A small workshop builds exhibits to order, each for one museum or science centre. Its customers want a one-fifth model of the Mercury Magnetospheric Orbiter that shows how the craft works: the eight-sided body spins while the dish antenna on top keeps pointing at a programmed spot. The craft turns at 15 rpm; the hall wants a slower, calmer turn.

The model stands unguarded on a plinth 250 mm square, which may be drilled for M6 screws from below. Visitors will touch it. Staff need a stop within reach, and after a stop or a power cut nothing may move until they restart it. One person carries it in, in pieces, and sets it up without opening it. The two long masts may be cut short to suit the hall. The air is dry, at room temperature.

This is a premium piece: looks and dependable running come before price, but five a year must pay for all preparation.

| Need | Target or limit |
|---|---|
| Craft's body | 1.80 m across corners, 1.06 m high |
| Craft's dish | 0.80 m across |
| Scale | 1:5 within 2% |
| Height above plinth | 720 mm at most |
| Clear circle | 1,350 mm at most |
| Mass | 8 kg at most |
| Each piece, packed | within 450 × 450 × 550 mm |
| Body | endless spin, a turn in 12 to 20 s |
| Dish | any heading, held within 3°; 0 to 80° up |
| Gap between turning body and base | 25 mm at least (ISO 13854) |
| Energy in a touch | 0.11 J at most (ISO/TS 15066, face) |
| Knocks | 20 N on masts and dish, 35 N on the low rod antenna |
| Supply | 12 V, 24 W running; 3 A adaptor, 5.5 × 2.1 plug, centre positive |
| Duty | 8 h a day, 300 days a year |
| Volume | 5 a year |

# The design

**What the visitor can do to it**

At 1:5 the body is 360 mm across corners and 212 high, and the dish 160 across. The clear circle allows mast tips 675 mm from the axis; I stop at 606, which leaves room for a hand.

I choose 3.75 rpm, a quarter of the craft's speed and one turn in 16 s. The tips then move at 0.606 m × 0.393 rad/s = 0.24 m/s. With an estimated inertia of 0.12 kg m², the drum carries ½ × 0.12 × 0.393² = 0.009 J. At the craft's own 15 rpm it would carry sixteen times that, more than the 0.11 J allowed.

The hard load is 20 N down on a mast tip: 20 × 0.606 = 12 N m at the spindle. A knock on the dish can act 647 mm above the plinth, at the highest point of its tilt.

**Three axes in one slim column**

The spin drive sits in the pedestal, where its mass helps the model stand. A motor directly under the spindle would be simpler, but it would take the end that the slip ring needs. So the motor stands beside the spindle and drives it through gears.

The dish could be held still by a fixed rod up through the spindle, with no second motor. But a programmable heading would need a motor on that rod anyway, and the rod and its leads would have to part each time the drum is lifted off. A frameless motor on the drum's own axis does the job without gears, and stays with the drum.

A battery in the drum would save the lower slip ring, but would need charging around an eight-hour day. Two six-way capsule slip rings carry power and signals instead.

**A drum that gives way**

The gear motor turns at 11 rpm. A 28-tooth pinion on a 70-tooth wheel makes 4.4 rpm at full volts, so the controller runs it somewhat lower. A 499:1 gearbox will not turn back when someone pushes a mast, and limiting the current does not cure that. The pinion therefore slips between two cork washers.

The clutch spring gives about 54 N (5.64 N/mm × 9.5 mm). With a friction coefficient of 0.31 on two faces of 6.05 mm mean radius, the pinion slips at 0.2 N m and the drum at 0.5 N m. A held tip then feels 0.5 / 0.606 = 0.8 N. The spring cap screws down tight, so nothing needs setting. The encoder reads the wheel, after the clutch, so a slip does not lose the drum's angle.

**Carrying the masts**

The steel spindle runs in two 6804 bearings with centres 25 mm apart. The mast knock loads them with 12.1 N m / 25 mm = 485 N, well below their static rating of about 2 kN.

Each mast has an 8 × 6 carbon tube in an aluminium socket on the lower deck. An aluminium plug fills the tube under the set screw and through the socket's mouth. The tube's weakest section is where the plug ends, 405 mm from the tip: 20 × 405 / 34.4 mm³ = 236 MPa, well below the 600 or more that a carbon tube with its fibres lengthwise bears. The sleeve with its cloth-like folds is a 1.4 mm PA12 shell. Sewn cloth would be lighter, but its folds would shift under hands.

**Aiming the dish**

The despin shaft is hollow C45 in two 688 bearings, again 25 mm apart. A knock at the dish's highest point acts 275 mm above the upper one: 5.5 N m, or 136 MPa in the 8 mm shaft with its 5.3 bore. The bearings see up to 240 N, against a static rating of about 0.6 kN. The motor gives 0.02 N m continuously and 0.04 at peak; in steady running it has only bearing and slip-ring drag to overcome.

A micro servo behind the dish tilts it from 10° down to 90° up. At 10° down the dish's lower edge swings back past the spin axis, so the printed neck is cranked 12 mm to the rear. The dish overhangs by about 27 N mm. A counterweight 25 mm behind the pivot would need 110 g, as much as the dish and its bracket, and would show. A torsion spring of 0.26 N mm per degree, wound up 104° with the dish upright, balances it within about 4 N mm over the range. The servo's horn gives way at 0.2 N m, and lugs on the head stop the bracket at both ends.

**A skin for five a year**

No mould pays at this volume. The drum is eight flat 3 mm ABS panels, sawn with 22.5° mitres and hung by a groove on a laser-cut deck. Printing the whole drum would mean painting cells, mirrors and skirts by hand. Thin laser-cut sheets in their own colours give sharp edges instead: a dark cell field, a silver grid over it, and scored 1 mm bands below.

The sensors and port frames on the faces are resin prints, with their feet let into windows in the bands. Mast sleeves, head and dish are PA12 prints. Shafts, housings and flanges are turned, with the seats that must agree cut in one chucking where the shape allows. Pedestal walls are laser-cut acrylic over a 6 mm steel ballast plate.

**Power, stop and leads**

The inlet feeds a start board with a fuse and a relay. Logic stays live; the drives hang on the relay, which drops at a stop, a pulled cord or a power cut, and closes only on a turn of the start key. A bought box for three 22 mm switches stands outside the masts' sweep, on a ready-made 2 m cord with an M8 plug. Its stop is a red mushroom button that latches. Visitors can reach the box too, and a plain start button would let them restart the model; so start and zero are key switches that spring back, and staff keep the key.

Two equal boards, one in the pedestal and one under the upper deck, run the three motors. Leads pass up the hollow spindle to a spring-pin connector, so no cable crosses the lift-off joint. Slack and small plugs in spindle and stem let either slip ring be changed without cutting a wire.

**Putting it together**

The pedestal is built from the ballast plate up: blocks, pillars and boards, then the finished spin drive, then two covers slid on from front and rear. The drum grows round its central tube: flanges, upper deck, despin unit, stem, panels, lower deck and, last, the dish. A service cover underneath reaches the drum's board.

In the hall, two M6 screws first come up through the plinth into the ballast plate, so that the drum never stands on a loose pedestal. One person then lowers the drum over the 20 mm spigot, whose 15° nose finds the tube, and tightens one lock screw. The masts plug in with a set screw each, reached through a hole in the lower deck, so nothing has to be opened.

**Check against the brief**

- **Scale:** met; 362.6 mm over the corner covers against 360, with body height and dish exact.
- **Height:** met; 647 mm at the highest point of the dish's tilt.
- **Clear circle:** met; 1,213 mm.
- **Plinth:** met; the base is 180 × 187 mm, its rear sockets included.
- **Mass:** estimated at 6 kg; to be weighed.
- **Packing:** met; the drum with its dish is 397 × 397 × 492 mm, a mast 485 long.
- **Spin:** met; 16 s a turn.
- **Dish:** range met, −10 to 90°. The encoders resolve about 0.1° together; holding 3° is to be tested.
- **Gap to the base:** met; 29 mm under the low antenna, 30 under the star scanner at the cover screws. The smooth spindle turns in the cover's hole with 1 mm all round, too little for a finger to enter.
- **Touch energy:** met on the estimated inertia; 0.009 J, and 0.013 J at full volts.
- **Knocks:** the worked sections hold; C45 yields at 340 MPa or more. The low antenna's 5 mm steel core sees 35 × 84 / 12.3 = 239 MPa from a knock at its tip. The ABS decks, the printed head, the dish's brass bracket and the glued joints are to be tested.
- **Standing firm:** met only with the plinth screws, which share 20 × 647 / 76 = 170 N; one M6 of grade 4.6 bears over 4 kN. On its feet alone the model tips at 6 × 9.81 × 76 / 647 = 7 N at the top of the dish.
- **Supply:** met; 12 × (1.1 + 0.4 + 0.2) + 5 × 0.7 = 23.9 W with the spin motor at stall current and the others at their rated load. Losses and the relay's coil add about 1 W, but at 9.4 of its 11 rpm the motor draws far less than at stall. All three held at once draw about 29 W, which the adaptor covers.
- **Stop and restart:** met; the relay drops by itself, and only the staff's key closes it again.
- **Duty:** to be tested; 540,000 turns a year. The spin motor's brushes run 2,400 h a year, and such brushes often last only 1,000 to 3,000 h: it must become a brushless gear motor or be exchanged on a plan. The servo, tilting once a minute, makes 144,000 tilts a year; its maker's life figure is still needed.
- **Air:** met; dry air at room temperature asks no more of the plastics and the blackened or zinc-plated steel.
- **Price:** not costed; the preparation, spread over five a year, has to be priced before release.

Besides the spin motor's brushes, two weak spots remain. The gap between the dish's back and the neck closes to about 3 mm, so a finger can be nipped there; the horn limits that to 2.5 N at the dish's edge, but to about 12 N at the stop lugs. This stays open: a guard over the lugs, and over the neck too unless its gap grows to 25 mm, has to be designed. And staff must set the dish's zero heading by hand once, with the drives cut.

design.py (build123d, millimetres) builds the pieces and their assembly, and ends with product, the parts list, where each made piece names the folder of its shop programs. Its other words: bodies: what moves as one, the first standing still; joins: how the copies of a body hold; joints: a tree, each at 0 in the pose drawn; stops: copies that meet at the end of a range; couples: gears, screws, belts and cables; springs: their two ends; cables: drawn only; order: each copy with the way it comes from, and how far; show: about six seconds of the product at work; yearly: how many are made in a year; spec: the ratings, loads, sizes and flows of such a product; drives: what moves each axis; tools: tool points with their payload. Part 1 of 3:

FILE: design.py
"""One-fifth exhibit model of the Mercury Magnetospheric Orbiter, with driven spin, despin and antenna elevation."""

import math

from build123d import *


# ---- Drum. Its levels count from its lower edge; a face is named by the heading of its outward normal.
DRUM_Z, DRUM_HEIGHT, ACROSS_CORNERS = 215, 212, 360
MITRE = 22.5
SLOPE = math.tan(math.radians(MITRE))
FACES = FRONT, NEAR_MAST, RIGHT, HOOD_SIDE, REAR, FAR_MAST, LEFT, WINDOW_SIDE = -90, -45, 0, 45, 90, 135, 180, 225
CORNERS = [face + MITRE for face in FACES]
BAND_T, FILM_T = 1, 0.5
PANEL_T = 3
PANEL_OUT = ACROSS_CORNERS / 2 * math.cos(math.radians(MITRE)) - BAND_T
PANEL_IN = PANEL_OUT - PANEL_T
FACE_W = 2 * PANEL_OUT * SLOPE
BAND_W, BAND_H = 124, 110
FIELD_H = DRUM_HEIGHT - BAND_H
CELL_ROWS, CELL_PITCH, CELL_H, CELL_W, CELL_GAP, FIRST_ROW = 8, 12.7, 7.6, 62.5, 4, 5.3
CAMERA_ROWS, CAMERA_PORT, CAMERA_PORT_D, CAMERA_SLIT, CAMERA_SLIT_SIZE = 4, (-30, 16), 27, (-50, 20), (2.5, 34)
CELLS_IN_ROW, STRAP_ROWS, STRAP_SIZE, STRAP_STUD_X, STRAP_STUD_D = 15, (4, 6), (8, 2.5, 0.8), 58, 3
STRAP_LEVELS = [FIRST_ROW + (row - 0.5) * CELL_PITCH for row in STRAP_ROWS]
SEAM_Z, HEM_Z, CORNER_BOX, SCORE_W, SCORE_DEPTH = 23, 4.5, (52, 91), 0.6, 0.3
BAND_SCREWS = [(side * x, y) for x, y in ((58, 96), (58, SEAM_Z), (19, SEAM_Z)) for side in (-1, 1)]
BAND_STUDS, BAND_STUD_D = [(side * 57, 105) for side in (-1, 1)], 2
CAMERA_FRAME = (32, 30)
TILE, JOINT_W = 8, 0.15
COVER_T, COVER_H, LET_IN = 2.2, 102, 0.5
BAND_INSERT_D = 3

# ---- Instruments on the faces: places are (across, up), sizes (wide, high).
PORT_AT, WINDOW_AT, PORT_SIZE, PANE_SIZE, PORT_H = (0, 23), (30, 93), (30, 30), (20, 20), 3.5
PORT_SCREW_PITCH, DIMPLE = 12.6, (1.4, 0.5)
HATCH_AT, HATCH_WINDOW, HATCH_SIZE, HATCH_T = (-45.5, 51), (29, 30), (26, 27.5), 1.5
PATCH_AT, PATCH_SIZE = (-14, 89), (38, 18)
SUN_AT, SUN_SIZE, SUN_H = (0, 101), (20, 10), 5
FAN_AT, FAN_SIZE, FAN_CENTRE = (-21, 75), (18, 62), 3.5
ANALYSER_AT, ANALYSER_FRAME, ANALYSER_BOX, ANALYSER_H = (-4, 55), (62, 56), (52, 48), 28
SENSOR_CORNERS, SENSOR_Z, SENSOR_FOOT_D, SENSOR_NECK_D, SENSOR_CAP_D = CORNERS[::2], 57, 46, 26, 40
ANALYSER_STEP, ANALYSER_ROOT, ANALYSER_LIP = 1.5, 8, 4
SENSOR_FOOT, SENSOR_NECK, SENSOR_TOP, SENSOR_SCREW_PCD, SENSOR_SEAM_R = 1.5, 9, 17, 30, 26.5
SCANNER_AT, SCANNER_BODY, SCANNER_BAFFLE = (58, -100), (33, 58), (29, 81)
# The rod sweeps outside the pedestal's corners and ends 29 above its top, the scanner 32: a finger needs 25 (ISO 13854).
LOW_ANTENNA_AT, LOW_ROD_D, LOW_DISH_D, LOW_DISH_AT, LOW_LENGTH = (-33, -135), 7, 28, 68, 84
HOOD_W, HOOD_WALL, HOOD_FRONT, HOOD_BACK = 72, 3, 83, 104
PEG_D, PEG_H, SCANNER_PEGS = 5, 3.5, [(-9, 0), (9, 0)]
LOW_FOOT, LOW_CORE_L = (28, 14), 82  # the foot, and the steel core, which ends inside the shell
HOOD_TAB_W, HOOD_TABS = 36, [(0, side * (HOOD_W - HOOD_WALL) / 2) for side in (-1, 1)]

# ---- Masts, level and opposite. Lengths count outward from the side panel.
MASTS, MAST_Z = (NEAR_MAST, FAR_MAST), 49
COLLAR_NECK, COLLAR_NECK_H, COLLAR_W, COLLAR_H = (45, 45), 7, 53, 30
COLLAR_SCREWS, COLLAR_SEAT, COLLAR_WELL, COLLAR_FUNNEL = [(0, -12), (0, 12)], 6, 6.5, (15, 5)
MAST_PLAY, COLLAR_CLEAR, CORE_CLEAR = 1.5, 5, 12  # the collar is screwed to the socket and floats on the panel
SLEEVE_L = 370
SLEEVE_ROOT_R, SLEEVE_TIP_R, SLEEVE_BELLY, SLEEVE_DROP = 22.5, 19, 5.5, 3
FOLD_AT_ENDS, FOLD_AT_BELLY, FOLD_FROM, SLEEVE_TWIST, CREASES, CREASE_SHARE = 0.1, 0.19, 75, 80, 7, 0.25
WRINKLE_H, WRINKLE_PITCH, WRINKLE_STARTS, SLEEVE_SECTIONS = 0.6, 46, 5, 40
SLEEVE_WALL, SLEEVE_END_T = 1.4, 2  # the cloth is a printed shell
ROOT_SPIGOT, TIP_SPIGOT, SPIGOT_WALL, ROOT_HUB_D = (34, 5), (28, 4), 2, 13
TIP_FLANGE, TIP_W, TIP_L, TIP_R = (43, 6), 38.5, 41, 4
TIP_BAND_W, TIP_BAND_L, TIP_BAND_R, TIP_STUD = 45, 16, 8, (5, 1.5)
CORE_D, CORE_BORE, CORE_HOLE, CORE_IN_TIP, CORE_PLUG = 8, 6, 8.4, 24, (5.9, 80)
SOCKET_L, SOCKET_W, SOCKET_H, SOCKET_BORE, SOCKET_DEPTH, SOCKET_MOUTH = 48, 15, 44, 8.1, 42, 12
SOCKET_SCREWS, SOCKET_CLEAR, SOCKET_SET, SOCKET_RELIEF = (16, 40), 5, 28, 13  # the socket is drawn against the panel before these are tightened
CORE_FROM = 1 - SOCKET_DEPTH - PANEL_T
CORE_L = round(COLLAR_H + SLEEVE_L + CORE_IN_TIP - CORE_FROM)

# ---- Frame inside the drum.
DECK_T, LOWER_DECK_Z, UPPER_DECK_Z = 4, 18, 104
BAY_Z, DECK_TOP = LOWER_DECK_Z + DECK_T, UPPER_DECK_Z + DECK_T
BAY_H = UPPER_DECK_Z - BAY_Z
RIBS, RIB_T, RIB_FROM, RIB_TABS, RIB_TAB_W, RIB_HOLE_D = (0, 90, 180, 270), 3, 30, (70, 135), 20, 44
STRIP_W, STRIP_DEPTH, STRIP_SCREW_R, STRIP_CLEAR, STRIP_TAB = 7, 13, 168, 3.8, (6, 4)
GROOVE_W, GROOVE_DEPTH, CEMENT = 4.2, 1, 0.1  # each panel hangs on the upper deck's edge by this groove
DECK_PLAY, CABLE_HOLE_D, CABLE_HOLE_R, CABLE_SIDE = 0.4, 13, 36, 45
SERVICE_OPENING, SERVICE_COVER, SERVICE_PITCH = (60, 100), (84, 112), (72, 76)  # under the drum's board
FLANGE_PCD, TUBE_Z, TUBE_PORT_D, TUBE_PORT_Z, LOCK_Z = 45, -14, 16, 68, -7  # the leads' plugs pass the port's grommet
FLANGE_PIN, PIN_SIDE, PIN_LEVELS, FLANGE_CLEAR = (3, 5), 225, (32, 93), 5
CONTACT_BODY, CONTACT_FLANGE, CONTACT_SEAT, CONTACT_GAP = (12.5, 6), (15, 1.5), 12.6, 1.5  # spring-pin connector between spindle and drum

# ---- Antenna.
DISC_D, DISC_T, DISC_Z, DISC_BACK = 160, 7.5, 346, -13
ELEMENT_D, ELEMENT_H, ELEMENT_PITCH, ELEMENT_RINGS = 3.4, 1.5, 7.3, 10
DISC_SKIN, DISC_RIBS, DISC_PAD, DISC_SCREWS = 2.5, 8, (40, 28), [(-10, 0), (10, 0)]
RIM_SCREWS = 36
STEM_D, STEM_Z, HEAD_Z, NECK_PLATE, NECK_PLATE_Z = 15, 161.5, 224, (33, 2), 46
PIVOT_Y, CRANK, CASE_Z, CASE_W, CASE_X = 12, (20, 38), 74, 18, (-18, 5)
PIVOT_Z = DISC_Z - HEAD_Z
SERVO_BODY, SERVO_BASE, SERVO_DROP, SERVO_TAB, SERVO_SCREW_PITCH = (22.5, 12.2, 22.8), -11, 5.5, (2.5, 32.2), 27.8
SERVO_SCREWS = [side * SERVO_SCREW_PITCH / 2 - SERVO_DROP for side in (-1, 1)]
SERVO_PILOT, SERVO_LEAD_X, SERVO_PLUG, PLUG_BAY, LEAD_GROOVE = (1.7, 7.6), -8.5, (5.2, 3.6, 9), (10, 19), (3.5, 2.5)
STEM_PLUG_Z = 188  # the lead's joint inside the stem
HORN, HORN_SCREWS, SAVER = (7, 18, 3), (-6.5, 6.5), (12, 8.2)
BRACKET_T, BRACKET_BEND, BRACKET_W, BRACKET_H, BRACKET_HOLE, HORN_ACCESS = 1.5, 1.5, 48, 20, 8.2, 5
BRACKET_REACH = PIVOT_Y - DISC_BACK
ELEVATION = (-10, 90)
CHEEK_T, LUG_D, LUG_ALONG, BUSH_RECESS = 4.5, 6, 16, (8.3, 3.5)  # the bracket's leg meets a lug at each end of the range
BOSS_D, LEG_FLOAT, LUG_PROUD = 16, 1, (1, 9.5)  # the free leg finds its own place on the bush; the upper lug also takes the spring
# Torsion spring: wire, mean diameter, pitch, whole turns, and the degrees by which it is wound up with the disc upright.
# At 0.26 N mm a degree it carries the disc's overhang (27 N mm upright, none facing up) within 4 N mm, which the servo's gears hold without power.
PIVOT_SPRING = (0.7, 9.8, 1.3, 5, 104)
SPRING_HOOK, HOOK_BEND, HOOK_HOLE, SPRING_LEGS = 2, 1.4, 1.5, (11, 22)  # the legs lead to a hole in the bracket and onto the lug

# ---- Despin drive: levels above the drum's lower edge.
DESPIN_Z, ENCODER_Z, STATOR_Z, CAP_Z, SHAFT_Z = 104.5, 127, 136, 152, 119
DESPIN_BEARINGS, ROTOR_Z, STEM_SET_Z = (129, 154), 137.5, 174
STATOR, WINDING, ROTOR = (25, 15.6, 8), (23, 15.6, 15), (15, 10, 12)
ENCODER_HEAD, ENCODER_FLAT, ENCODER_RING = (25, 14, 5), 10, (13, 8, 4)
CAP_PCD, CAP_SCREW_FROM, ENCODER_PCD = 30.5, 105, 21
LEAD_LEVELS, LEAD_SLOT_W, LEAD_GROMMET = (124, 150), 5, (5, 9.5, 2.5)  # grommet: thick, long, and from its hole to the slot's end
SHAFT_FLAT = (0.4, 8)
RING_BODY, RING_FLANGE, RING_ROTOR, RING_PCD, RING_HOLE = (12.5, 15), (24, 1.5), (5, 6), 18.5, 12.55  # capsule slip ring, piloted by its body
# A dog on each slip ring's rotor has two pointed keys, which lie loose in a slot across the shaft's end: it passes torque, and no side or end load.
# The pilots are 5.5 and 6 long and the keys enter over the last 2.5, behind a sight hole.
DOG_HUB, DOG_BORE, DOG_LEAD, DOG_CLEAR, DOG_KEY_T, DOG_POINT = (9, 6.5), 5.3, 3.2, 0.5, 2, 0.8
SPINDLE_KEYS, SHAFT_KEYS = (4, 9, 1.7, 4.5), (2.2, 4.4, 6, 9.5)  # from and to, across and up
SPINDLE_SLOT, SHAFT_SLOT, SIGHT_D, SIGHT_SIDE, SIGHT_LEVELS = (5, 3.2), (3, 3.2), 5, 270, (44.5, 120)

# ---- Pedestal and spin drive: levels above the table.
PEDESTAL_W, PEDESTAL_H = 180, 120
WALL_T, FOOT_D, FOOT_H, FOOT_PITCH, BALLAST_T, BALLAST_PLAY, BLOCK_W = 3, 20, 3, 152, 6, 1, 12
FLOOR_Z, TOP_Z, ROOM_W = FOOT_H + BALLAST_T, PEDESTAL_H - WALL_T, PEDESTAL_W - 2 * WALL_T
COVER_PLAY, BLOCK_R = 0.5, 1.5  # at each side wall, which the blocks' round edges lead in
BLOCK_PITCH = ROOM_W - BLOCK_W - 2 * COVER_PLAY, ROOM_W - BLOCK_W
TOP_HOLE_D, TOP_SEAM, TOP_CLEAR, REAR_SCREW_Z, WALL_TAB, WALL_TAB_Z = 27, 0.4, 4, 75, (20, 1.5), 55  # tab: height and lead-in
TABLE_SCREWS, TABLE_SPACER = [(0, -60), (0, 60)], (18, 6.4, 2.5)  # two M6 threads, open from below
SWITCH_AT, SWITCH_HOLE, STOP_AT, JACK_AT, JACK_HOLE = (-58, 45), (19.2, 12.9), (-35, 45), (-15, 45), 8.2
PILLAR_D, PILLARS = 12, [(x, y) for x in (-28, 58) for y in (-34, 34)]
PLATE_Z, PLATE_T, PLATE_RIM, PLATE_RECESS, PLATE_HOLE, MOTOR_SLOT = 80, 4, 8, (48.1, 1), 29, 5
HOUSING_Z, HOUSING_PCD, SPIN_BEARINGS, SPINDLE_Z, RING_PLATE_T = 38, 40, (49, 74), 42, 4
MODULE, WHEEL_TEETH, PINION_TEETH, BACKLASH, WHEEL_W, PINION_W = 1, 70, 28, 0.1, 6, 8
MOTOR_X = MODULE * (WHEEL_TEETH + PINION_TEETH) / 2
MOTOR_D, MOTOR_L, MOTOR_BOSS_D, MOTOR_SHAFT, MOTOR_SCREWS = 25, 58, 7, (4, 12), [(0, -8.5), (0, 8.5)]
WHEEL_Z, WHEEL_SET_Z, SPINDLE_FLAT, CLIP_GROOVE = 81, 89.5, (1, 8), (19, 1.3)
SPIGOT_NOSE, SPIGOT_LAND, SPIGOT_RELIEF, SPIGOT_RAMP = (15, 8), 1, (18.5, 36), 3  # nose: angle and length; the land is too short to cock in the tube
SPINDLE_PLUG, SPINDLE_PLUG_Z = (9.8, 4.5, 14), 60
SPIN_RING, READ_HEAD, READ_FOOT, READ_X, READ_SCREWS = (50, 32.05, 2), (8, 12, 7), (16.5, 19, 2.5), -17.5, [(-30, -6), (-30, 6)]
END_FLOAT = 0.2  # of both shafts, so that no tolerance clamps a bearing
CLIP_Z = SPIN_BEARINGS[0] - END_FLOAT - CLIP_GROOVE[1]
CLUTCH_Z, CLUTCH_BORE, CLUTCH_SET, FRICTION, PRESSURE_T, KEY_FLAT, KEY_PLAY = 84.5, 8.5, 3.5, (16, 8.2, 1), 1.5, 3, 0.1
# Coil spring: wire, outside diameter, active coils, free and fitted length.
# 5.6 N/mm x 9.5 mm = 54 N on two cork faces: the drum slips at 0.5 N m, and at 5% less when 0.5 mm of cork is gone.
CLUTCH_SPRING = (1.5, 16, 3, 20.5, 11)
# A quarter of the flight craft's 15 rpm, since the masts sweep in the open: their tips go 0.24 m/s, and the drum (0.121 kg m2) carries 0.009 J.
# Even at full volts the gear motor gives only 4.4 rpm and 0.013 J, against the 0.11 J that ISO/TS 15066 allows for the face.
SPIN_RPM = 3.75
TOMMY_HOLE = (3, 4)  # holds the hub while its screw is tightened

# ---- Axis board: one in the pedestal, one under the upper deck.
BOARD_SIZE, BOARD_T, BOARD_HOLES, SPACER_H = (84, 44), 1.6, (76, 36), 5
BOARD_X, BOARD_R, PLUG_Y = -59, 95, -16
PIN_ROW, SUPPLY_PITCH, SUPPLY_PIN_HOLE = 0.5, 3.96, 1.7  # JST VH; a header's pins stand beside its middle
# No plug fits another header of its board: place, and size when mated.
PLUGS = {"Supply plug": (25.5, (15.8, 8.5, 16.5)), "Link plug": (10, (9.9, 4.5, 8)), "Servo lead plug": (-1.5, (5.5, 3.2, 5.7)),
         "Encoder plug": (-12, (7.5, 3.5, 5.6)), "Motor plug": (-26, (9.9, 5.75, 9.8))}

# ---- Start board, in the pedestal: its relay feeds the drives.
START_SIZE, START_HOLES, START_AT = (64, 38), (56, 30), (38, 62)
START_PLUGS = {"Inlet plug": ((-18, 13), (7.9, 8.5, 16.5)), "Feed plug": ((-14, -13), PLUGS["Supply plug"][1]), "Stop plug": ((14, 14), (12.4, 5.75, 9.8))}
RELAY_AT, RELAY_ROWS, RELAY_PITCH, RELAY_PIN_HOLE = (24, -2), (0, 20, 25), 7.5, 1.3  # Omron G2RL-2A, from the coil's pins

# ---- Turned pieces: outside and bore, each as steps (diameter, where it ends, and its lead-in if that isn't EDGE) from the lower end.
PILLAR = [(PILLAR_D, PLATE_Z - FLOOR_Z)], []
SPINDLE_HOUSING = [(48, 43)], [(29, 11), (32.02, 43)]  # 32 H7 for 6804 bearings
BEARING_SPACER = [(31.95, 18)], [(29, 18)]
SPINDLE = [(19.98, 57.5), (25, 159), (19.97, 219)], [(12, 213), (CONTACT_SEAT, 219)]  # journal 20 g6, spigot 20 f7
SPIN_WHEEL = [(23.5, 4), (32, 12.5), (MODULE * (WHEEL_TEETH + 2), 18.5)], [(20, 18.5)]
PINION = [(MODULE * (PINION_TEETH + 2), PINION_W)], [(8.1, PINION_W)]
CLUTCH_HUB = [(16, 7), (8, 24)], []
SPRING_CAP = [(12.5, 6.5), (18, 8)], [(8.1, 1, 0), (3.4, 3.5, 0), (6, 8)]
SLIP_RING_PLATE = [(48, RING_PLATE_T), (28.97, 10, 0.8)], [(RING_HOLE, RING_PLATE_T), (25, 10)]  # 29 f7 in the spindle housing
CENTRAL_TUBE = [(25, 50), (28, 102), (25, 113)], [(20, 64.5, 1), (CONTACT_SEAT, 70.5, 0), (18, 113)]  # 20 H8 on the spigot; a shoulder for each flange
LOWER_FLANGE = [(56, 6), (32, 14)], [(25.1, 14)]
UPPER_FLANGE = [(32, 10), (56, 16), (25.97, 22, 0.8)], [(25.1, 11.5), (RING_HOLE, 22)]  # 26 f7 in the despin housing
DESPIN_HOUSING = [(30, 3.5), (56, 7.5), (36, 52.5)], [(26, 22.5), (13, 24.5), (16.02, 30.5), (24, 35), (25.04, 52.5)]  # 16 H7 for a 688 bearing
DESPIN_CAP = [(25, 5), (36, 9), (20, 12)], [(16.02, 7), (13, 9), (16.4, 12)]  # its rim is the labyrinth
DESPIN_SHAFT = [(7.98, 15), (9.97, 16), (11.5, 18.5), (9.97, 35 - END_FLOAT), (7.98, 67.5)], [(5.5, 32), (5.3, 67.5)]
STEM = [(STEM_D, HEAD_Z - STEM_Z), (10, 80.5)], [(8, 25), (7.8, 26), (6.8, 80.5)]
PIVOT_BUSH = [(8, 14.5), (12, 16)], [(3.4, 16)]
EDGE = 0.3

# ---- Threads: pitch and clearance hole.
PITCH = {2: 0.4, 2.5: 0.45, 3: 0.5, 4: 0.7, 6: 1}
CLEAR = {2: 2.4, 2.5: 2.9, 3: 3.4, 4: 4.5}
TAP_DEPTH = {2: 5, 2.5: 7, 3: 9, 4: 12}
INSERT_D, INSERT_L, SINK_D = 4, 4, {3: 6.8, 4: 9}
SQUEEZE = 0.3  # on the diameters of rubber parts

UP = (Align.CENTER, Align.CENTER, Align.MIN)
DOWN = (Align.CENTER, Align.CENTER, Align.MAX)
CUT = Mode.SUBTRACT


# ---------------------------------------------------------------- Shared features
def polar(radius, angle):
    return radius * math.cos(math.radians(angle)), radius * math.sin(math.radians(angle))


def circle_of(diameter, count, start=0):
    return [polar(diameter / 2, start + 360 * k / count) for k in range(count)]


def corners_of(width, depth=None):
    return [(x * width / 2, y * (depth or width) / 2) for x in (-1, 1) for y in (-1, 1)]


def at_level(points, z):
    return [(x, y, z) for x, y in points]


def from_below(points, z=0):
    return [Location((x, y, z), (180, 0, 0)) for x, y in points]


def radial(angle, radius, z):
    """A place on a round face, its z pointing outward."""
    return Rot(0, 0, angle) * Pos(radius, 0, z) * Rot(0, 90, 0)


def length_of(piece):
    return piece[0][-1][1]


def stepped(steps, bore=False):
    """Points (radius, z) of a stepped outside or bore, with a lead-in on every edge that stands out."""
    points, start, way = [], 0, -1 if bore else 1
    for k, step in enumerate(steps):
        d, end, edge = (*step, EDGE)[:3]
        before, after = (way * (d - steps[n][0]) / 2 if 0 <= n < len(steps) else 1 for n in (k - 1, k + 1))
        points += [(d / 2 - way * edge, start), (d / 2, start + edge)] if edge and before > 2 * EDGE else [(d / 2, start)]
        points += [(d / 2, end - edge), (d / 2 - way * edge, end)] if edge and after > 2 * EDGE else [(d / 2, end)]
        start = end
    return points


def half_section(piece):
    outside, bore = piece
    with BuildSketch(Plane.XZ) as section:
        Polygon(*stepped(outside), *(stepped(bore, True) if bore else [(0, 0), (0, length_of(piece))])[::-1], align=None)
    return section.sketch


def drill(d, depth, point=False):
    """A hole down from the current locations; a blind one ends in the drill's point."""
    Cylinder(d / 2, depth, align=DOWN, mode=CUT)
    if point:
        with Locations((0, 0, -depth)):
            Cone(0, d / 2, 0.3 * d, align=DOWN, mode=CUT)


def tap_blind(d):
    drill(d, TAP_DEPTH[d])
    drill(d - PITCH[d], TAP_DEPTH[d] + 3 * PITCH[d], point=True)


def drive_slot(wide, deep):
    """Along x, across a shaft's lower end, for the keys of a slip ring's dog."""
    Box(10 * wide, wide, deep, align=UP, mode=CUT)


def scores(lines, width):
    """Level and upright lines (start, end), as the laser scores them."""
    with BuildSketch() as pattern:
        for (x0, y0), (x1, y1) in lines:
            with Locations(((x0 + x1) / 2, (y0 + y1) / 2)):
                Rectangle(abs(x1 - x0) + width, abs(y1 - y0) + width)
    return pattern.sketch


def gear_outline(teeth):
    """Involute teeth of 20 degrees, one of them centred on +x."""
    pitch = MODULE * teeth / 2
    base, root, tip = pitch * math.cos(math.radians(20)), pitch - 1.25 * MODULE, pitch + MODULE
    roll = lambda r: math.tan(a := math.acos(min(base / r, 1))) - a
    half = lambda r: math.degrees((math.pi * MODULE / 2 - BACKLASH) / (2 * pitch) + roll(pitch) - roll(r))
    radii, step = (root, (root + tip) / 2, tip), 360 / teeth  # each flank is drawn as an arc through three points of the involute
    with BuildSketch() as outline:
        with BuildLine():
            for k in range(teeth):
                rising, falling = ([polar(r, k * step + side * half(r)) for r in radii] for side in (-1, 1))
                ThreePointArc(*rising)
                ThreePointArc(rising[-1], polar(tip, k * step), falling[-1])
                ThreePointArc(*falling[::-1])
                ThreePointArc(falling[0], polar(root, (k + 0.5) * step), polar(root, (k + 1) * step - half(root)))
        make_face()
    return outline.sketch


def corner_outline(inner, thick, half):
    """A strip round one of the drum's corners, the corner on the origin and +y outward."""
    (x, y), (dx, dy), rise = polar(half, -MITRE), polar(thick, 90 - MITRE), thick / math.cos(math.radians(MITRE))
    return [(0, inner), (x, inner + y), (x + dx, inner + y + dy), (0, inner + rise), (-x - dx, inner + y + dy), (-x, inner + y)]


# ---------------------------------------------------------------- Pedestal
PEDESTAL_BOARD = Pos(BOARD_X, 0, FLOOR_Z + SPACER_H) * Rot(0, 0, 90)
DRUM_BOARD = Rot(0, 0, CABLE_SIDE) * Plane((BOARD_R, 0, DRUM_Z + UPPER_DECK_Z - SPACER_H), x_dir=(0, 1, 0), z_dir=(0, 0, -1)).location
PEDESTAL_BOARD_HOLES, DRUM_BOARD_HOLES = ([tuple((board * Pos(*p)).position)[:2] for p in corners_of(*BOARD_HOLES)] for board in (PEDESTAL_BOARD, DRUM_BOARD))
START_BOARD = Pos(*START_AT, FLOOR_Z + SPACER_H)
START_BOARD_HOLES = [(START_AT[0] + x, START_AT[1] + y) for x, y in corners_of(*START_HOLES)]
HOUSING_SCREWS, RING_SCREWS = circle_of(HOUSING_PCD, 4, 45), circle_of(RING_PCD, 3, 30)
BLOCKS, WALL_H = corners_of(*BLOCK_PITCH), TOP_Z - FOOT_H
REAR_SCREWS = [(side * BLOCK_PITCH[0] / 2, REAR_SCREW_Z - FOOT_H) for side in (-1, 1)]
TOP_SCREWS = [(x, y) for x, y in BLOCKS if y < 0]


def make_ballast_plate():
    with BuildPart() as plate:
        with BuildSketch():
            RectangleRounded(ROOM_W - BALLAST_PLAY, ROOM_W - BALLAST_PLAY, 2)
        extrude(amount=BALLAST_T)
        for points, d in ((PILLARS, CLEAR[4]), (PEDESTAL_BOARD_HOLES + START_BOARD_HOLES, 3), (TABLE_SCREWS, 6)):
            with Locations(*points):
                Hole(d / 2)
        with Locations(*from_below(BLOCKS)):
            CounterSinkHole(CLEAR[4] / 2, SINK_D[4] / 2, counter_sink_angle=90)
    return plate.part


def make_pedestal_wall():
    with BuildPart() as wall:
        Box(PEDESTAL_W, WALL_H, WALL_T, align=(Align.CENTER, Align.MIN, Align.MIN))
    return wall.part


def make_side_wall():
    """x runs to the rear. The rear half passes under the other cover's top, and its tab enters a notch of the rear wall."""
    tab_h, lead_in = WALL_TAB
    with BuildPart() as wall:
        with BuildSketch() as outline:
            Rectangle(ROOM_W / 2, WALL_H, align=(Align.MAX, Align.MIN))
            Rectangle(ROOM_W / 2 - COVER_PLAY, WALL_H - COVER_PLAY, align=Align.MIN)
            with Locations((0, WALL_TAB_Z - FOOT_H)):
                Rectangle(PEDESTAL_W / 2, tab_h, align=(Align.MIN, Align.CENTER))
            chamfer(outline.vertices().group_by(Axis.X)[-1], lead_in)
        extrude(amount=WALL_T)
    return wall.part


def make_rear_wall():
    with BuildPart() as wall:
        add(make_pedestal_wall())
        with BuildSketch():
            with Locations((-SWITCH_AT[0], SWITCH_AT[1] - FOOT_H)):
                Rectangle(*SWITCH_HOLE)
            with Locations(*[(-x, z - FOOT_H) for x, z in (STOP_AT, JACK_AT)]):
                Circle(JACK_HOLE / 2)
            with Locations(*REAR_SCREWS):
                Circle(STRIP_CLEAR / 2)
            with Locations(*[(side * PEDESTAL_W / 2, WALL_TAB_Z - FOOT_H) for side in (-1, 1)]):
                Rectangle(2 * (WALL_T + COVER_PLAY), WALL_TAB[0] + 2 * COVER_PLAY)
        extrude(amount=WALL_T, mode=CUT)
    return wall.part


def make_pedestal_top():
    """One half: the cover parts at the spindle, and draws off to front and rear under the drum."""
    with BuildPart() as top:
        with Locations((0, -PEDESTAL_W / 2)):
            Box(PEDESTAL_W, (PEDESTAL_W - TOP_SEAM) / 2, WALL_T, align=(Align.CENTER, Align.MIN, Align.MIN))
        Hole(TOP_HOLE_D / 2)
        with Locations(*TOP_SCREWS):
            Hole(TOP_CLEAR / 2)
    return top.part


def make_corner_block():
    """Stays on the ballast plate; the covers are screwed down on it, so that no screw draws a side wall."""
    with BuildPart() as block:
        with BuildSketch():
            RectangleRounded(BLOCK_W, BLOCK_W, BLOCK_R)
        extrude(amount=TOP_Z - FLOOR_Z)
        with Locations(*from_below([(0, 0)])):
            tap_blind(4)
        with Locations((0, 0, TOP_Z - FLOOR_Z)):
            tap_blind(3)
        with Locations(radial(90, BLOCK_W / 2, REAR_SCREW_Z - FLOOR_Z)):
            drill(3, BLOCK_W)
    return block.part


def make_pillar():
    with BuildPart() as pillar:
        revolve(half_section(PILLAR), Axis.Z)
        with Locations(Pos(0, 0, length_of(PILLAR)), *from_below([(0, 0)])):
            tap_blind(4)
    return pillar.part


def plate_outline():
    (x0, y0), (x1, y1) = PILLARS[0], PILLARS[-1]
    with BuildSketch() as outline:
        with Locations(((x0 + x1) / 2, 0)):
            RectangleRounded(x1 - x0 + 2 * PLATE_RIM, y1 - y0 + 2 * PLATE_RIM, PLATE_RIM)
    return outline.sketch


def make_drive_plate():
    """The motor's shaft leaves sideways through the slot."""
    with BuildPart() as plate:
        with BuildSketch():
            add(plate_outline())
            with Locations((MOTOR_X, 0)):
                Rectangle(MOTOR_D, MOTOR_SLOT, align=(Align.MIN, Align.CENTER), mode=CUT)
        extrude(amount=PLATE_T)
        Cylinder(PLATE_RECESS[0] / 2, PLATE_RECESS[1], align=UP, mode=CUT)
        for points, d in (([(0, 0)], PLATE_HOLE), (HOUSING_SCREWS, CLEAR[3]), (PILLARS, CLEAR[4]), ([(MOTOR_X, 0)], MOTOR_BOSS_D), (READ_SCREWS, 2)):
            with Locations(*points):
                Hole(d / 2)
        with Locations(*[(MOTOR_X + x, y, PLATE_T) for x, y in MOTOR_SCREWS]):
            CounterSinkHole(CLEAR[3] / 2, SINK_D[3] / 2, counter_sink_angle=90)
    return plate.part


def make_spindle_housing():
    with BuildPart() as housing:
        revolve(half_section(SPINDLE_HOUSING), Axis.Z)
        with Locations(*at_level(HOUSING_SCREWS, length_of(SPINDLE_HOUSING)), *from_below(HOUSING_SCREWS)):
            tap_blind(3)
        with Locations(radial(SIGHT_SIDE, SPINDLE_HOUSING[0][0][0] / 2, SIGHT_LEVELS[0] - HOUSING_Z)):
            drill(SIGHT_D, SPINDLE_HOUSING[0][0][0] / 2)
    return housing.part


def make_bearing_spacer():
    with BuildPart() as spacer:
        revolve(half_section(BEARING_SPACER), Axis.Z)
    return spacer.part


def spigot_profile():
    """Points (radius, z) down from the spindle's end: the nose, its land, and the relief that lets a tilted drum right itself."""
    (angle, nose), (relief_d, relief_l), radius, top = SPIGOT_NOSE, SPIGOT_RELIEF, SPINDLE[0][-1][0] / 2, length_of(SPINDLE)
    land = top - nose - SPIGOT_LAND
    return [(radius - nose * math.tan(math.radians(angle)), top), (radius, top - nose), (radius, land), (relief_d / 2, land - SPIGOT_RAMP),
            (relief_d / 2, land - relief_l + SPIGOT_RAMP), (radius, land - relief_l)]


def make_spindle():
    seat, spigot, profile = SPINDLE[0][0][0], SPINDLE[0][-1][0], spigot_profile()
    with BuildPart() as spindle:
        revolve(half_section(SPINDLE), Axis.Z)
        with BuildSketch(Plane.XZ):
            Polygon(*profile, (spigot, profile[-1][1]), (spigot, profile[0][1]), align=None)
        revolve(axis=Axis.Z, mode=CUT)
        with BuildSketch(Plane.XY.offset(CLIP_Z - SPINDLE_Z)):
            Circle(seat)
            Circle(CLIP_GROOVE[0] / 2, mode=CUT)
        extrude(amount=CLIP_GROOVE[1], mode=CUT)
        with Locations(radial(90, seat / 2, WHEEL_SET_Z - SPINDLE_Z)):
            Box(SPINDLE_FLAT[1], seat, SPINDLE_FLAT[0], align=DOWN, mode=CUT)
        with Locations(radial(90, spigot / 2, DRUM_Z + LOCK_Z - SPINDLE_Z)):
            drill(4, spigot / 2)
        drive_slot(*SPINDLE_SLOT)
    return spindle.part


def make_spin_wheel():
    hub = SPIN_WHEEL[0][1][0]
    with BuildPart() as wheel:
        revolve(half_section(SPIN_WHEEL), Axis.Z)
        extrude(gear_outline(WHEEL_TEETH), length_of(SPIN_WHEEL), mode=Mode.INTERSECT)
        with Locations(radial(90, hub / 2, WHEEL_SET_Z - WHEEL_Z)):
            drill(4, hub / 2)
    return wheel.part


def make_pinion():
    with BuildPart() as pinion:
        revolve(half_section(PINION), Axis.Z)
        extrude(gear_outline(PINION_TEETH), PINION_W, mode=Mode.INTERSECT)
    return pinion.part


HUB_FLAT_FROM = CLUTCH_HUB[0][0][1] + FRICTION[2] + PINION_W


def make_clutch_hub():
    (flange, _), shaft = CLUTCH_HUB[0][0], MOTOR_SHAFT[0]
    with BuildPart() as hub:
        revolve(half_section(CLUTCH_HUB), Axis.Z)
        with Locations((0, KEY_FLAT, HUB_FLAT_FROM)):
            Box(flange, KEY_FLAT, length_of(CLUTCH_HUB), align=(Align.CENTER, Align.MIN, Align.MIN), mode=CUT)
        with Locations((0, 0, length_of(CLUTCH_HUB))):
            tap_blind(3)
        with Locations(*from_below([(0, 0)])):
            drill(shaft, CLUTCH_BORE)
            drill(shaft - 0.2, CLUTCH_BORE + 1, point=True)
        with Locations(radial(0, flange / 2, CLUTCH_SET)):
            drill(3, flange / 2)
        with Locations(radial(180, flange / 2, CLUTCH_SET)):
            drill(*TOMMY_HOLE, point=True)
    return hub.part


def ring(outside, bore, height):
    with BuildPart() as piece:
        Cylinder(outside / 2, height, align=UP)
        Hole(bore / 2)
    return piece.part


def make_friction_washer():
    return ring(*FRICTION)


def make_pressure_washer():
    with BuildPart() as washer:
        Cylinder(FRICTION[0] / 2, PRESSURE_T, align=UP)
        with BuildSketch():
            Circle(FRICTION[1] / 2)
            with Locations((0, KEY_FLAT + KEY_PLAY)):
                Rectangle(FRICTION[1], FRICTION[1], align=(Align.CENTER, Align.MIN), mode=CUT)
        extrude(amount=PRESSURE_T, mode=CUT)
    return washer.part


def make_clutch_spring():
    wire, outside, _, _, fitted = CLUTCH_SPRING
    return ring(outside, outside - 2 * wire, fitted)


def make_spring_cap():
    """Screwed tight on the hub's end, so that the sizes give the spring's force and nothing is left to set."""
    with BuildPart() as cap:
        revolve(half_section(SPRING_CAP), Axis.Z)
    return cap.part


def make_slip_ring_plate():
    with BuildPart() as plate:
        revolve(half_section(SLIP_RING_PLATE), Axis.Z)
        for points, d in ((HOUSING_SCREWS, CLEAR[3]), (RING_SCREWS, 2)):
            with Locations(*points):
                Hole(d / 2)
    return plate.part


def drive_dog(keys):
    """Bonded on a slip ring's rotor, whose end it stops on; the lead goes in through the slit."""
    (hub_d, hub_h), (inner, outer, foot, tip) = DOG_HUB, keys
    with BuildPart() as dog:
        Cylinder(hub_d / 2, hub_h, align=UP)
        with BuildSketch(Plane.YZ.offset(inner)) as section:
            with Locations((0, foot)):
                Rectangle(DOG_KEY_T, tip - foot, align=(Align.CENTER, Align.MIN))
            chamfer(section.vertices().group_by(Axis.Y)[-1], DOG_POINT)
        mirror(extrude(amount=outer - inner), Plane.YZ)
        with Locations(*from_below([(0, 0)])):
            drill(DOG_BORE, RING_ROTOR[1] - DOG_CLEAR)
            drill(DOG_LEAD, hub_h)
        Cone(DOG_BORE / 2 + EDGE, DOG_BORE / 2, EDGE, align=UP, mode=CUT)
        Box(DOG_LEAD - EDGE, hub_d, hub_h, align=(Align.CENTER, Align.MIN, Align.MIN), mode=CUT)
    return dog.part


def make_spindle_dog():
    return drive_dog(SPINDLE_KEYS)


def make_shaft_dog():
    return drive_dog(SHAFT_KEYS)


def header_holes(x, y, ways):
    with Locations((x, y + PIN_ROW)), GridLocations(SUPPLY_PITCH, 0, ways, 1):
        Hole(SUPPLY_PIN_HOLE / 2)


def make_start_board():
    with BuildPart() as board:
        Box(*START_SIZE, BOARD_T, align=UP)
        with GridLocations(*START_HOLES, 2, 2):
            Hole(1.6)
        header_holes(*START_PLUGS["Inlet plug"][0], 2)
        header_holes(*START_PLUGS["Feed plug"][0], 4)
        with Locations(*[(RELAY_AT[0] - row, RELAY_AT[1] + side * RELAY_PITCH / 2) for row in RELAY_ROWS for side in (-1, 1)]):
            Hole(RELAY_PIN_HOLE / 2)
    return board.part


def make_axis_board():
    with BuildPart() as board:
        Box(*BOARD_SIZE, BOARD_T, align=UP)
        with GridLocations(*BOARD_HOLES, 2, 2):
            Hole(1.6)
        header_holes(PLUGS["Supply plug"][0], PLUG_Y, 4)
    return board.part


# ---------------------------------------------------------------- Drum: frame
FLANGE_SCREWS = circle_of(FLANGE_PCD, 4)
STRIP_SCREWS = [polar(STRIP_SCREW_R, corner) for corner in CORNERS]
SERVICE = Rot(0, 0, CABLE_SIDE) * Pos(BOARD_R, 0)
SERVICE_SCREWS = [tuple((SERVICE * Pos(*p)).position)[:2] for p in corners_of(*SERVICE_PITCH)]


def deck_outline(across, hole_d):
    with BuildSketch() as outline:
        RegularPolygon(across, 8, major_radius=False, rotation=MITRE)
        with Locations(*FLANGE_SCREWS):
            Circle(hole_d / 2, mode=CUT)
    return outline.sketch


def make_upper_deck():
    with BuildPart() as deck:
        extrude(deck_outline(PANEL_IN + GROOVE_DEPTH - CEMENT, CLEAR[4]), DECK_T)
        with BuildSketch():
            Circle((DESPIN_HOUSING[0][0][0] + DECK_PLAY) / 2)
            for radius in RIB_TABS:
                with PolarLocations(radius, len(RIBS)):
                    Rectangle(RIB_TAB_W + DECK_PLAY, RIB_T + DECK_PLAY)
            with PolarLocations(STRIP_SCREW_R, len(CORNERS), MITRE):
                Rectangle(STRIP_TAB[1] + DECK_PLAY, STRIP_TAB[0] + DECK_PLAY)
            with Locations(*HOOD_TABS):
                Rectangle(HOOD_TAB_W + LET_IN, HOOD_WALL + LET_IN)
        extrude(amount=DECK_T, mode=CUT)
        for points, d in (([polar(CABLE_HOLE_R, CABLE_SIDE)], CABLE_HOLE_D), (DRUM_BOARD_HOLES, INSERT_D)):
            with Locations(*points):
                Hole(d / 2)
    return deck.part


def make_lower_deck():
    pegs = [LOW_ANTENNA_AT] + [(SCANNER_AT[0] + x, SCANNER_AT[1] + y) for x, y in SCANNER_PEGS]
    sockets = [polar(PANEL_IN - back, mast) for mast in MASTS for back in (*SOCKET_SCREWS, SOCKET_SET)]
    with BuildPart() as deck:
        extrude(deck_outline(PANEL_IN - DECK_PLAY, FLANGE_CLEAR), DECK_T)
        with BuildSketch():
            with Locations(SERVICE):
                RectangleRounded(*SERVICE_OPENING, 6)
        extrude(amount=DECK_T, mode=CUT)
        for points, d in (([(0, 0)], CENTRAL_TUBE[0][0][0] + 2 * DECK_PLAY), (STRIP_SCREWS, STRIP_CLEAR), (SERVICE_SCREWS, INSERT_D), (sockets, SOCKET_CLEAR), (pegs, PEG_D + LET_IN)):
            with Locations(*points):
                Hole(d / 2)
    return deck.part


def make_service_cover():
    with BuildPart() as cover:
        with BuildSketch():
            RectangleRounded(*SERVICE_COVER, 6)
        extrude(amount=DECK_T)
        with GridLocations(*SERVICE_PITCH, 2, 2):
            Hole(STRIP_CLEAR / 2)
    return cover.part


def make_rib():
    """x counts from the spin axis."""
    with BuildPart() as rib:
        with BuildSketch():
            with Locations((RIB_FROM, 0)):
                Rectangle(PANEL_IN - RIB_FROM, BAY_H, align=Align.MIN)
            with Locations(*[(radius, BAY_H) for radius in RIB_TABS]):
                Rectangle(RIB_TAB_W, 2 * DECK_T)
            with Locations(*[((RIB_FROM + PANEL_IN) / 2 + side * 0.7 * RIB_HOLE_D, BAY_H / 2) for side in (-1, 1)]):
                Circle(RIB_HOLE_D / 2, mode=CUT)
        extrude(amount=RIB_T)
    return rib.part


INNER_CORNER, OUTER_CORNER = (r / math.cos(math.radians(MITRE)) for r in (PANEL_IN, PANEL_OUT))


def make_corner_strip():
    x, y = polar(STRIP_W, -MITRE)
    with BuildPart() as strip:
        with BuildSketch() as section:
            Polygon((0, 0), (-x, y), (-x, -STRIP_DEPTH), (x, -STRIP_DEPTH), (x, y), align=None)
            fillet(section.vertices().group_by(Axis.Y)[0], 4)
        extrude(amount=BAY_H)
        with Locations((0, STRIP_SCREW_R - INNER_CORNER, BAY_H)):
            Box(*STRIP_TAB, DECK_T, align=UP)
        chamfer(strip.edges().group_by(Axis.Z)[-1], 0.5)
        with Locations(*from_below([(0, STRIP_SCREW_R - INNER_CORNER)])):
            drill(INSERT_D, INSERT_L + 2)
    return strip.part


UPPER_FLANGE_Z = UPPER_DECK_Z - UPPER_FLANGE[0][1][1]
HUB_R = LOWER_FLANGE[0][-1][0] / 2


def make_central_tube():
    """The web between its bores carries the drum's half of the connector."""
    end, middle = (d / 2 for d, _ in CENTRAL_TUBE[0][:2])
    with BuildPart() as tube:
        revolve(half_section(CENTRAL_TUBE), Axis.Z)
        with Locations(radial(90, end, LOCK_Z - TUBE_Z)):
            drill(CLEAR[4], end)
        with Locations(*[radial(PIN_SIDE, end, z - TUBE_Z) for z in PIN_LEVELS]):
            drill(FLANGE_PIN[0], end)
        with Locations(radial(CABLE_SIDE, middle, TUBE_PORT_Z - TUBE_Z)):
            drill(TUBE_PORT_D, middle)
    return tube.part


def make_lower_flange():
    with BuildPart() as flange:
        revolve(half_section(LOWER_FLANGE), Axis.Z)
        with Locations(*FLANGE_SCREWS):
            Hole(4 / 2)
        with Locations(radial(PIN_SIDE, HUB_R, PIN_LEVELS[0] - BAY_Z)):
            drill(FLANGE_PIN[0], HUB_R)
    return flange.part


def make_upper_flange():
    """Its boss centres the despin housing on the slip ring."""
    with BuildPart() as flange:
        revolve(half_section(UPPER_FLANGE), Axis.Z)
        with Locations(*FLANGE_SCREWS):
            Hole(4 / 2)
        with Locations(*at_level(RING_SCREWS, length_of(UPPER_FLANGE))):
            tap_blind(2)
        with Locations(radial(PIN_SIDE, HUB_R, PIN_LEVELS[1] - UPPER_FLANGE_Z)):
            drill(FLANGE_PIN[0], HUB_R)
    return flange.part


# ---------------------------------------------------------------- Drum: skin. x runs across a face, y up, z outward.
def make_side_panel():
    inner = FACE_W / 2 - PANEL_T * SLOPE
    with BuildPart() as panel:
        with BuildSketch(Plane.XZ):
            Polygon((-inner, -PANEL_T), (inner, -PANEL_T), (FACE_W / 2, 0), (-FACE_W / 2, 0), align=None)
        extrude(amount=-DRUM_HEIGHT)
        with Locations((0, DECK_TOP, -PANEL_T)):
            Box(FACE_W, GROOVE_W, GROOVE_DEPTH, align=(Align.CENTER, Align.MAX, Align.MIN), mode=CUT)
        with Locations(*BAND_SCREWS):
            Hole(BAND_INSERT_D / 2)
    return panel.part


def make_mast_panel():
    with BuildPart() as panel:
        add(make_side_panel())
        with Locations((0, MAST_Z)):
            Hole(CORE_CLEAR / 2)
            with Locations(*COLLAR_SCREWS):
                Hole(COLLAR_CLEAR / 2)
    return panel.part


def cell_joints():
    places = [side * (CELL_GAP / 2 + k * CELL_W / CELLS_IN_ROW) for side in (-1, 1) for k in range(1, CELLS_IN_ROW)]
    return [((x, FIRST_ROW - CELL_H / 2), (x, FIRST_ROW + CELL_H / 2 + (CELL_ROWS - 1) * CELL_PITCH)) for x in sorted(places)]


def make_cell_field():
    with BuildPart() as field:
        Box(FACE_W, FIELD_H, FILM_T, align=(Align.CENTER, Align.MIN, Align.MIN))
        extrude(Pos(0, 0, FILM_T) * scores(cell_joints(), JOINT_W), -SCORE_DEPTH, mode=CUT)
    return field.part


def camera_seams():
    """The outline of the cover round the camera's port."""
    a, b, d, c = [(CAMERA_PORT[0] + x, CAMERA_PORT[1] + y) for x, y in corners_of(*CAMERA_FRAME)]
    return [(a, b), (b, c), (c, d), (d, a)]


def mirror_grid(camera):
    """The mirrors between the rows of solar cells; beside the camera the lower rows of one column are left out."""
    cells = [(side * (CELL_W + CELL_GAP) / 2, FIRST_ROW + row * CELL_PITCH) for side in (-1, 1) for row in range(CELL_ROWS)
             if not (camera and side < 0 and row < CAMERA_ROWS)]
    with BuildPart() as grid:
        with BuildSketch():
            Rectangle(FACE_W + 2 * FILM_T * SLOPE, FIELD_H, align=(Align.CENTER, Align.MIN))
            with Locations(*cells):
                Rectangle(CELL_W, CELL_H, mode=CUT)
            with Locations(*[(side * STRAP_STUD_X, y) for side in (-1, 1) for y in STRAP_LEVELS]):
                Circle(STRAP_STUD_D / 2, mode=CUT)
            if camera:
                with Locations(CAMERA_PORT):
                    Circle(CAMERA_PORT_D / 2, mode=CUT)
                with Locations(CAMERA_SLIT):
                    Rectangle(*CAMERA_SLIT_SIZE, mode=CUT)
        extrude(amount=FILM_T)
        if camera:
            extrude(Pos(0, 0, FILM_T) * scores(camera_seams(), JOINT_W), -SCORE_DEPTH, mode=CUT)
    return grid.part


def make_mirror_grid():
    return mirror_grid(camera=False)


def make_camera_grid():
    return mirror_grid(camera=True)


def band_seams():
    """Scored lines of a lower band: the skirt's seam and hem, and the two small covers in its upper corners."""
    edge, (box_x, box_y) = BAND_W / 2, CORNER_BOX
    seams = [((-edge, y), (edge, y)) for y in (HEM_Z, SEAM_Z)]
    for side in (-1, 1):
        seams += [((side * box_x, BAND_H), (side * box_x, box_y)), ((side * box_x, box_y), (side * edge, box_y))]
    return seams


def tile_joints():
    """The fine joints between its mirror tiles."""
    (box_x, box_y), outermost = CORNER_BOX, BAND_W // 2 // TILE * TILE
    upright = [((x, HEM_Z), (x, BAND_H if abs(x) < box_x else box_y)) for x in range(-outermost, outermost + 1, TILE)]
    return upright + [tuple((side * (box_x if y > box_y else BAND_W / 2), y) for side in (-1, 1)) for y in range(BAND_H - TILE, SEAM_Z, -TILE)]


def lower_band(face, *windows):
    """Each instrument's foot is let into a window (place, size), which locates it. One edge is cut back round a sensor head."""
    sensor_side = 1 if face + MITRE in SENSOR_CORNERS else -1
    with BuildPart() as band:
        Box(BAND_W, BAND_H, BAND_T, align=(Align.CENTER, Align.MIN, Align.MIN))
        with BuildSketch(Plane.XY.offset(BAND_T)):
            add(scores(band_seams(), SCORE_W))
            add(scores(tile_joints(), JOINT_W))
        extrude(amount=-SCORE_DEPTH, mode=CUT)
        with BuildSketch():
            for place, (wide, high) in windows:
                with Locations(place):
                    Rectangle(wide + LET_IN, high + LET_IN)
            for points, d in ((BAND_SCREWS, CLEAR[2]), (BAND_STUDS, BAND_STUD_D), ([(sensor_side * FACE_W / 2, SENSOR_Z)], 2 * SENSOR_SEAM_R)):
                with Locations(*points):
                    Circle(d / 2)
        extrude(amount=BAND_T, mode=CUT)
    return band.part


COLLAR_WINDOW = (0, MAST_Z), tuple(size + MAST_PLAY - LET_IN for size in COLLAR_NECK)

def make_front_band():
    return lower_band(FRONT, (PORT_AT, PORT_SIZE), (HATCH_AT, HATCH_WINDOW))


def make_near_mast_band():
    return lower_band(NEAR_MAST, COLLAR_WINDOW, (SUN_AT, SUN_SIZE))


def make_port_band():
    return lower_band(RIGHT, (PORT_AT, PORT_SIZE))


def make_analyser_band():
    return lower_band(HOOD_SIDE, (ANALYSER_AT, ANALYSER_FRAME), (SUN_AT, SUN_SIZE))


def make_far_mast_band():
    return lower_band(FAR_MAST, COLLAR_WINDOW, (PATCH_AT, PATCH_SIZE))


def make_fan_band():
    return lower_band(LEFT, (PORT_AT, PORT_SIZE), (FAN_AT, FAN_SIZE))


def make_window_band():
    return lower_band(WINDOW_SIDE, (WINDOW_AT, PORT_SIZE))


def make_corner_cover():
    with BuildPart() as cover:
        with BuildSketch():
            Polygon(*corner_outline(0, COVER_T, (FACE_W - BAND_W - LET_IN) / 2)[::-1], align=None)
        extrude(amount=COVER_H, dir=(0, 0, 1))
    return cover.part


def make_corner_strap():
    """Ties two faces together, between the rows of cells; the bend's radius is its thickness."""
    leg, wide, thick = STRAP_SIZE
    with BuildPart() as strap:
        with BuildSketch() as section:
            Polygon(*corner_outline(0, thick, leg)[::-1], align=None)
            for radius, ridge in zip((thick, 2 * thick), section.vertices().filter_by_position(Axis.X, -EDGE, EDGE).sort_by(Axis.Y)):
                fillet(section.vertices().sort_by_distance(ridge)[0], radius)
        extrude(amount=wide / 2, both=True)
    return strap.part


# ---------------------------------------------------------------- Drum: instruments
def make_port_frame():
    with BuildPart() as frame:
        Box(*PORT_SIZE, PORT_H, align=UP)
        Box(PANE_SIZE[0] + LET_IN, PANE_SIZE[1] + LET_IN, PORT_H, align=UP, mode=CUT)
        chamfer(frame.edges().group_by(Axis.Z)[-1], 0.5)
        with Locations(*[(x * PORT_SCREW_PITCH, y * PORT_SCREW_PITCH, PORT_H) for x in (-1, 0, 1) for y in (-1, 0, 1) if x or y]):
            drill(*DIMPLE)
    return frame.part


def tile(size):
    with BuildPart() as plate:
        Box(*size, HATCH_T, align=UP)
    return plate.part


def make_port_lid():
    return tile(PANE_SIZE)


def make_hatch():
    return tile(HATCH_SIZE)


def make_radiator_patch():
    return tile(PATCH_SIZE)


def make_sun_sensor():
    with BuildPart() as sensor:
        Box(*SUN_SIZE, BAND_T, align=UP)
        with BuildSketch(Plane.XY.offset(BAND_T)):
            SlotOverall(SUN_SIZE[0] - 2, SUN_SIZE[1] - 1)
        extrude(amount=SUN_H - BAND_T)
        fillet(sensor.edges().group_by(Axis.Z)[-1], 1.5)
        with Locations((0, 0, SUN_H)):
            Box(9, 2, 1.5, align=DOWN, mode=CUT)
    return sensor.part


def make_fan_sensor():
    """A half drum on edge, with the entrance slit round its rim."""
    thick, radius = FAN_SIZE[0], FAN_SIZE[1] / 2
    with BuildPart() as sensor:
        with BuildSketch(Plane.YZ):
            with BuildLine():
                Polyline((-radius, FAN_CENTRE), (-radius, 0), (radius, 0), (radius, FAN_CENTRE))
                CenterArc((0, FAN_CENTRE), radius, 0, 180)
            make_face()
        extrude(amount=thick / 2, both=True)
        chamfer(sensor.edges().filter_by(GeomType.CIRCLE), 1)
        with BuildSketch(Plane.YZ):
            with Locations((0, FAN_CENTRE)):
                Circle(radius + 1)
                Circle(radius - 2, mode=CUT)
            Rectangle(3 * radius, 12, align=(Align.CENTER, Align.CENTER), mode=CUT)
            Rectangle(3 * radius, radius, align=(Align.CENTER, Align.MAX), mode=CUT)
        extrude(amount=1.5, both=True, mode=CUT)
    return sensor.part


def make_analyser_hood():
    wide, high = ANALYSER_BOX
    with BuildPart() as hood:
        Box(*ANALYSER_FRAME, PORT_H, align=UP)
        Box(wide, high, ANALYSER_H, align=UP)
        for z, depth in ((0, ANALYSER_ROOT), (ANALYSER_H - ANALYSER_LIP, ANALYSER_LIP)):
            with Locations((0, 0, z)):
                Box(wide + 2 * ANALYSER_STEP, high + 2 * ANALYSER_STEP, depth, align=UP)
        with Locations((0, 0, ANALYSER_H)):
            Box(wide - 4, high - 4, ANALYSER_H - PORT_H, align=DOWN, mode=CUT)
    return hood.part


def make_sensor_head():
    """A top-hat particle analyser; its foot straddles a corner cover, whose ridge runs along y."""
    foot = SENSOR_FOOT_D / 2
    with BuildPart() as head:
        with BuildSketch(Plane.XZ) as section:
            Polygon((0, -foot * SLOPE), (foot, -foot * SLOPE), (foot, SENSOR_FOOT), (SENSOR_NECK_D / 2, SENSOR_FOOT + 2), (SENSOR_NECK_D / 2, SENSOR_NECK),
                    (SENSOR_CAP_D / 2, SENSOR_NECK + 1), (SENSOR_CAP_D / 2, SENSOR_TOP), (0, SENSOR_TOP), align=None)
            fillet(section.vertices().group_by(Axis.Y)[-1].sort_by(Axis.X)[-1], 2)
        revolve(axis=Axis.Z)
        with BuildSketch(Plane.XZ):
            Polygon((0, 0), (-2 * foot, -2 * foot * SLOPE), (2 * foot, -2 * foot * SLOPE), align=None)
        extrude(amount=2 * foot, both=True, mode=CUT)
        with Locations(*at_level(circle_of(SENSOR_SCREW_PCD, 4), SENSOR_TOP)):
            drill(*DIMPLE)
    return head.part


def make_star_scanner():
    (body_w, body_h), (baffle_w, baffle_h) = SCANNER_BODY, SCANNER_BAFFLE
    with BuildPart() as scanner:
        Box(body_w, body_w, body_h, align=DOWN)
        Box(baffle_w, baffle_w, baffle_h, align=DOWN)
        fillet(scanner.edges().filter_by(Axis.Z), 2)
        with Locations((0, 0, -3)):
            Box(baffle_w - 4, baffle_w - 4, baffle_h, align=DOWN, mode=CUT)
        with Locations(*SCANNER_PEGS):
            Cylinder(PEG_D / 2, PEG_H, align=UP)
    return scanner.part


def make_lower_antenna():
    rod, dish, bore, foot = LOW_ROD_D / 2, LOW_DISH_D / 2, PEG_D / 2 + 0.15, LOW_FOOT[0] / 2
    with BuildPart() as antenna:
        with BuildSketch(Plane.XZ) as section:
            Polygon((bore, 0), (bore, -LOW_LENGTH), (rod, -LOW_LENGTH), (rod, -LOW_DISH_AT - 4), (dish, -LOW_DISH_AT - 2), (dish, -LOW_DISH_AT),
                    (rod, -LOW_DISH_AT + 2), (rod, -LOW_FOOT[1]), (foot, -2), (foot, 0), align=None)
            fillet(section.vertices().group_by(Axis.Y)[0].sort_by(Axis.X)[-1], 0.5)
        revolve(axis=Axis.Z)
    return antenna.part


def round_bar(d, length):
    with BuildPart() as piece:
        Cylinder(d / 2, length, align=UP)
    return piece.part


def make_antenna_core():
    """Takes a knock for the resin shell; its upper end is the peg."""
    return round_bar(PEG_D, LOW_CORE_L + DECK_T)


def make_stem_hood():
    half = HOOD_W / 2
    with BuildPart() as hood:
        with BuildSketch():
            RectangleRounded(HOOD_W, HOOD_W, 2 * HOOD_WALL)
            RectangleRounded(HOOD_W - 2 * HOOD_WALL, HOOD_W - 2 * HOOD_WALL, HOOD_WALL, mode=CUT)
        extrude(amount=HOOD_BACK)
        with BuildSketch(Plane.YZ):
            Polygon((-half, HOOD_FRONT), (half, HOOD_BACK), (-half, HOOD_BACK), align=None)
        extrude(amount=half, both=True, mode=CUT)
        with Locations(*HOOD_TABS):
            Box(HOOD_TAB_W, HOOD_WALL, PEG_H, align=DOWN)
    return hood.part


# ---------------------------------------------------------------- Masts. z runs outward.
def make_mast_socket():
    """x runs outward, from the socket's mouth."""
    with BuildPart() as socket:
        Box(SOCKET_L, SOCKET_W, SOCKET_H, align=(Align.MAX, Align.CENTER, Align.MIN))
        with Locations(radial(0, 0, MAST_Z - BAY_Z)):
            drill(SOCKET_BORE, SOCKET_DEPTH, point=True)
            Cone(0, SOCKET_MOUTH / 2, SOCKET_MOUTH / 2, align=DOWN, mode=CUT)
        with Locations(*[radial(0, 0, MAST_Z - BAY_Z + y) for _, y in COLLAR_SCREWS]):
            tap_blind(3)
        with Locations(*from_below([(-back, 0) for back in SOCKET_SCREWS])):
            tap_blind(4)
        with Locations(*from_below([(-SOCKET_SET, 0)])):
            drill(CLEAR[4], SOCKET_RELIEF)
            drill(4, MAST_Z - BAY_Z)
    return socket.part


def make_core_plug():
    """Fills the carbon tube under the set screw and through the socket's mouth."""
    return round_bar(*CORE_PLUG)
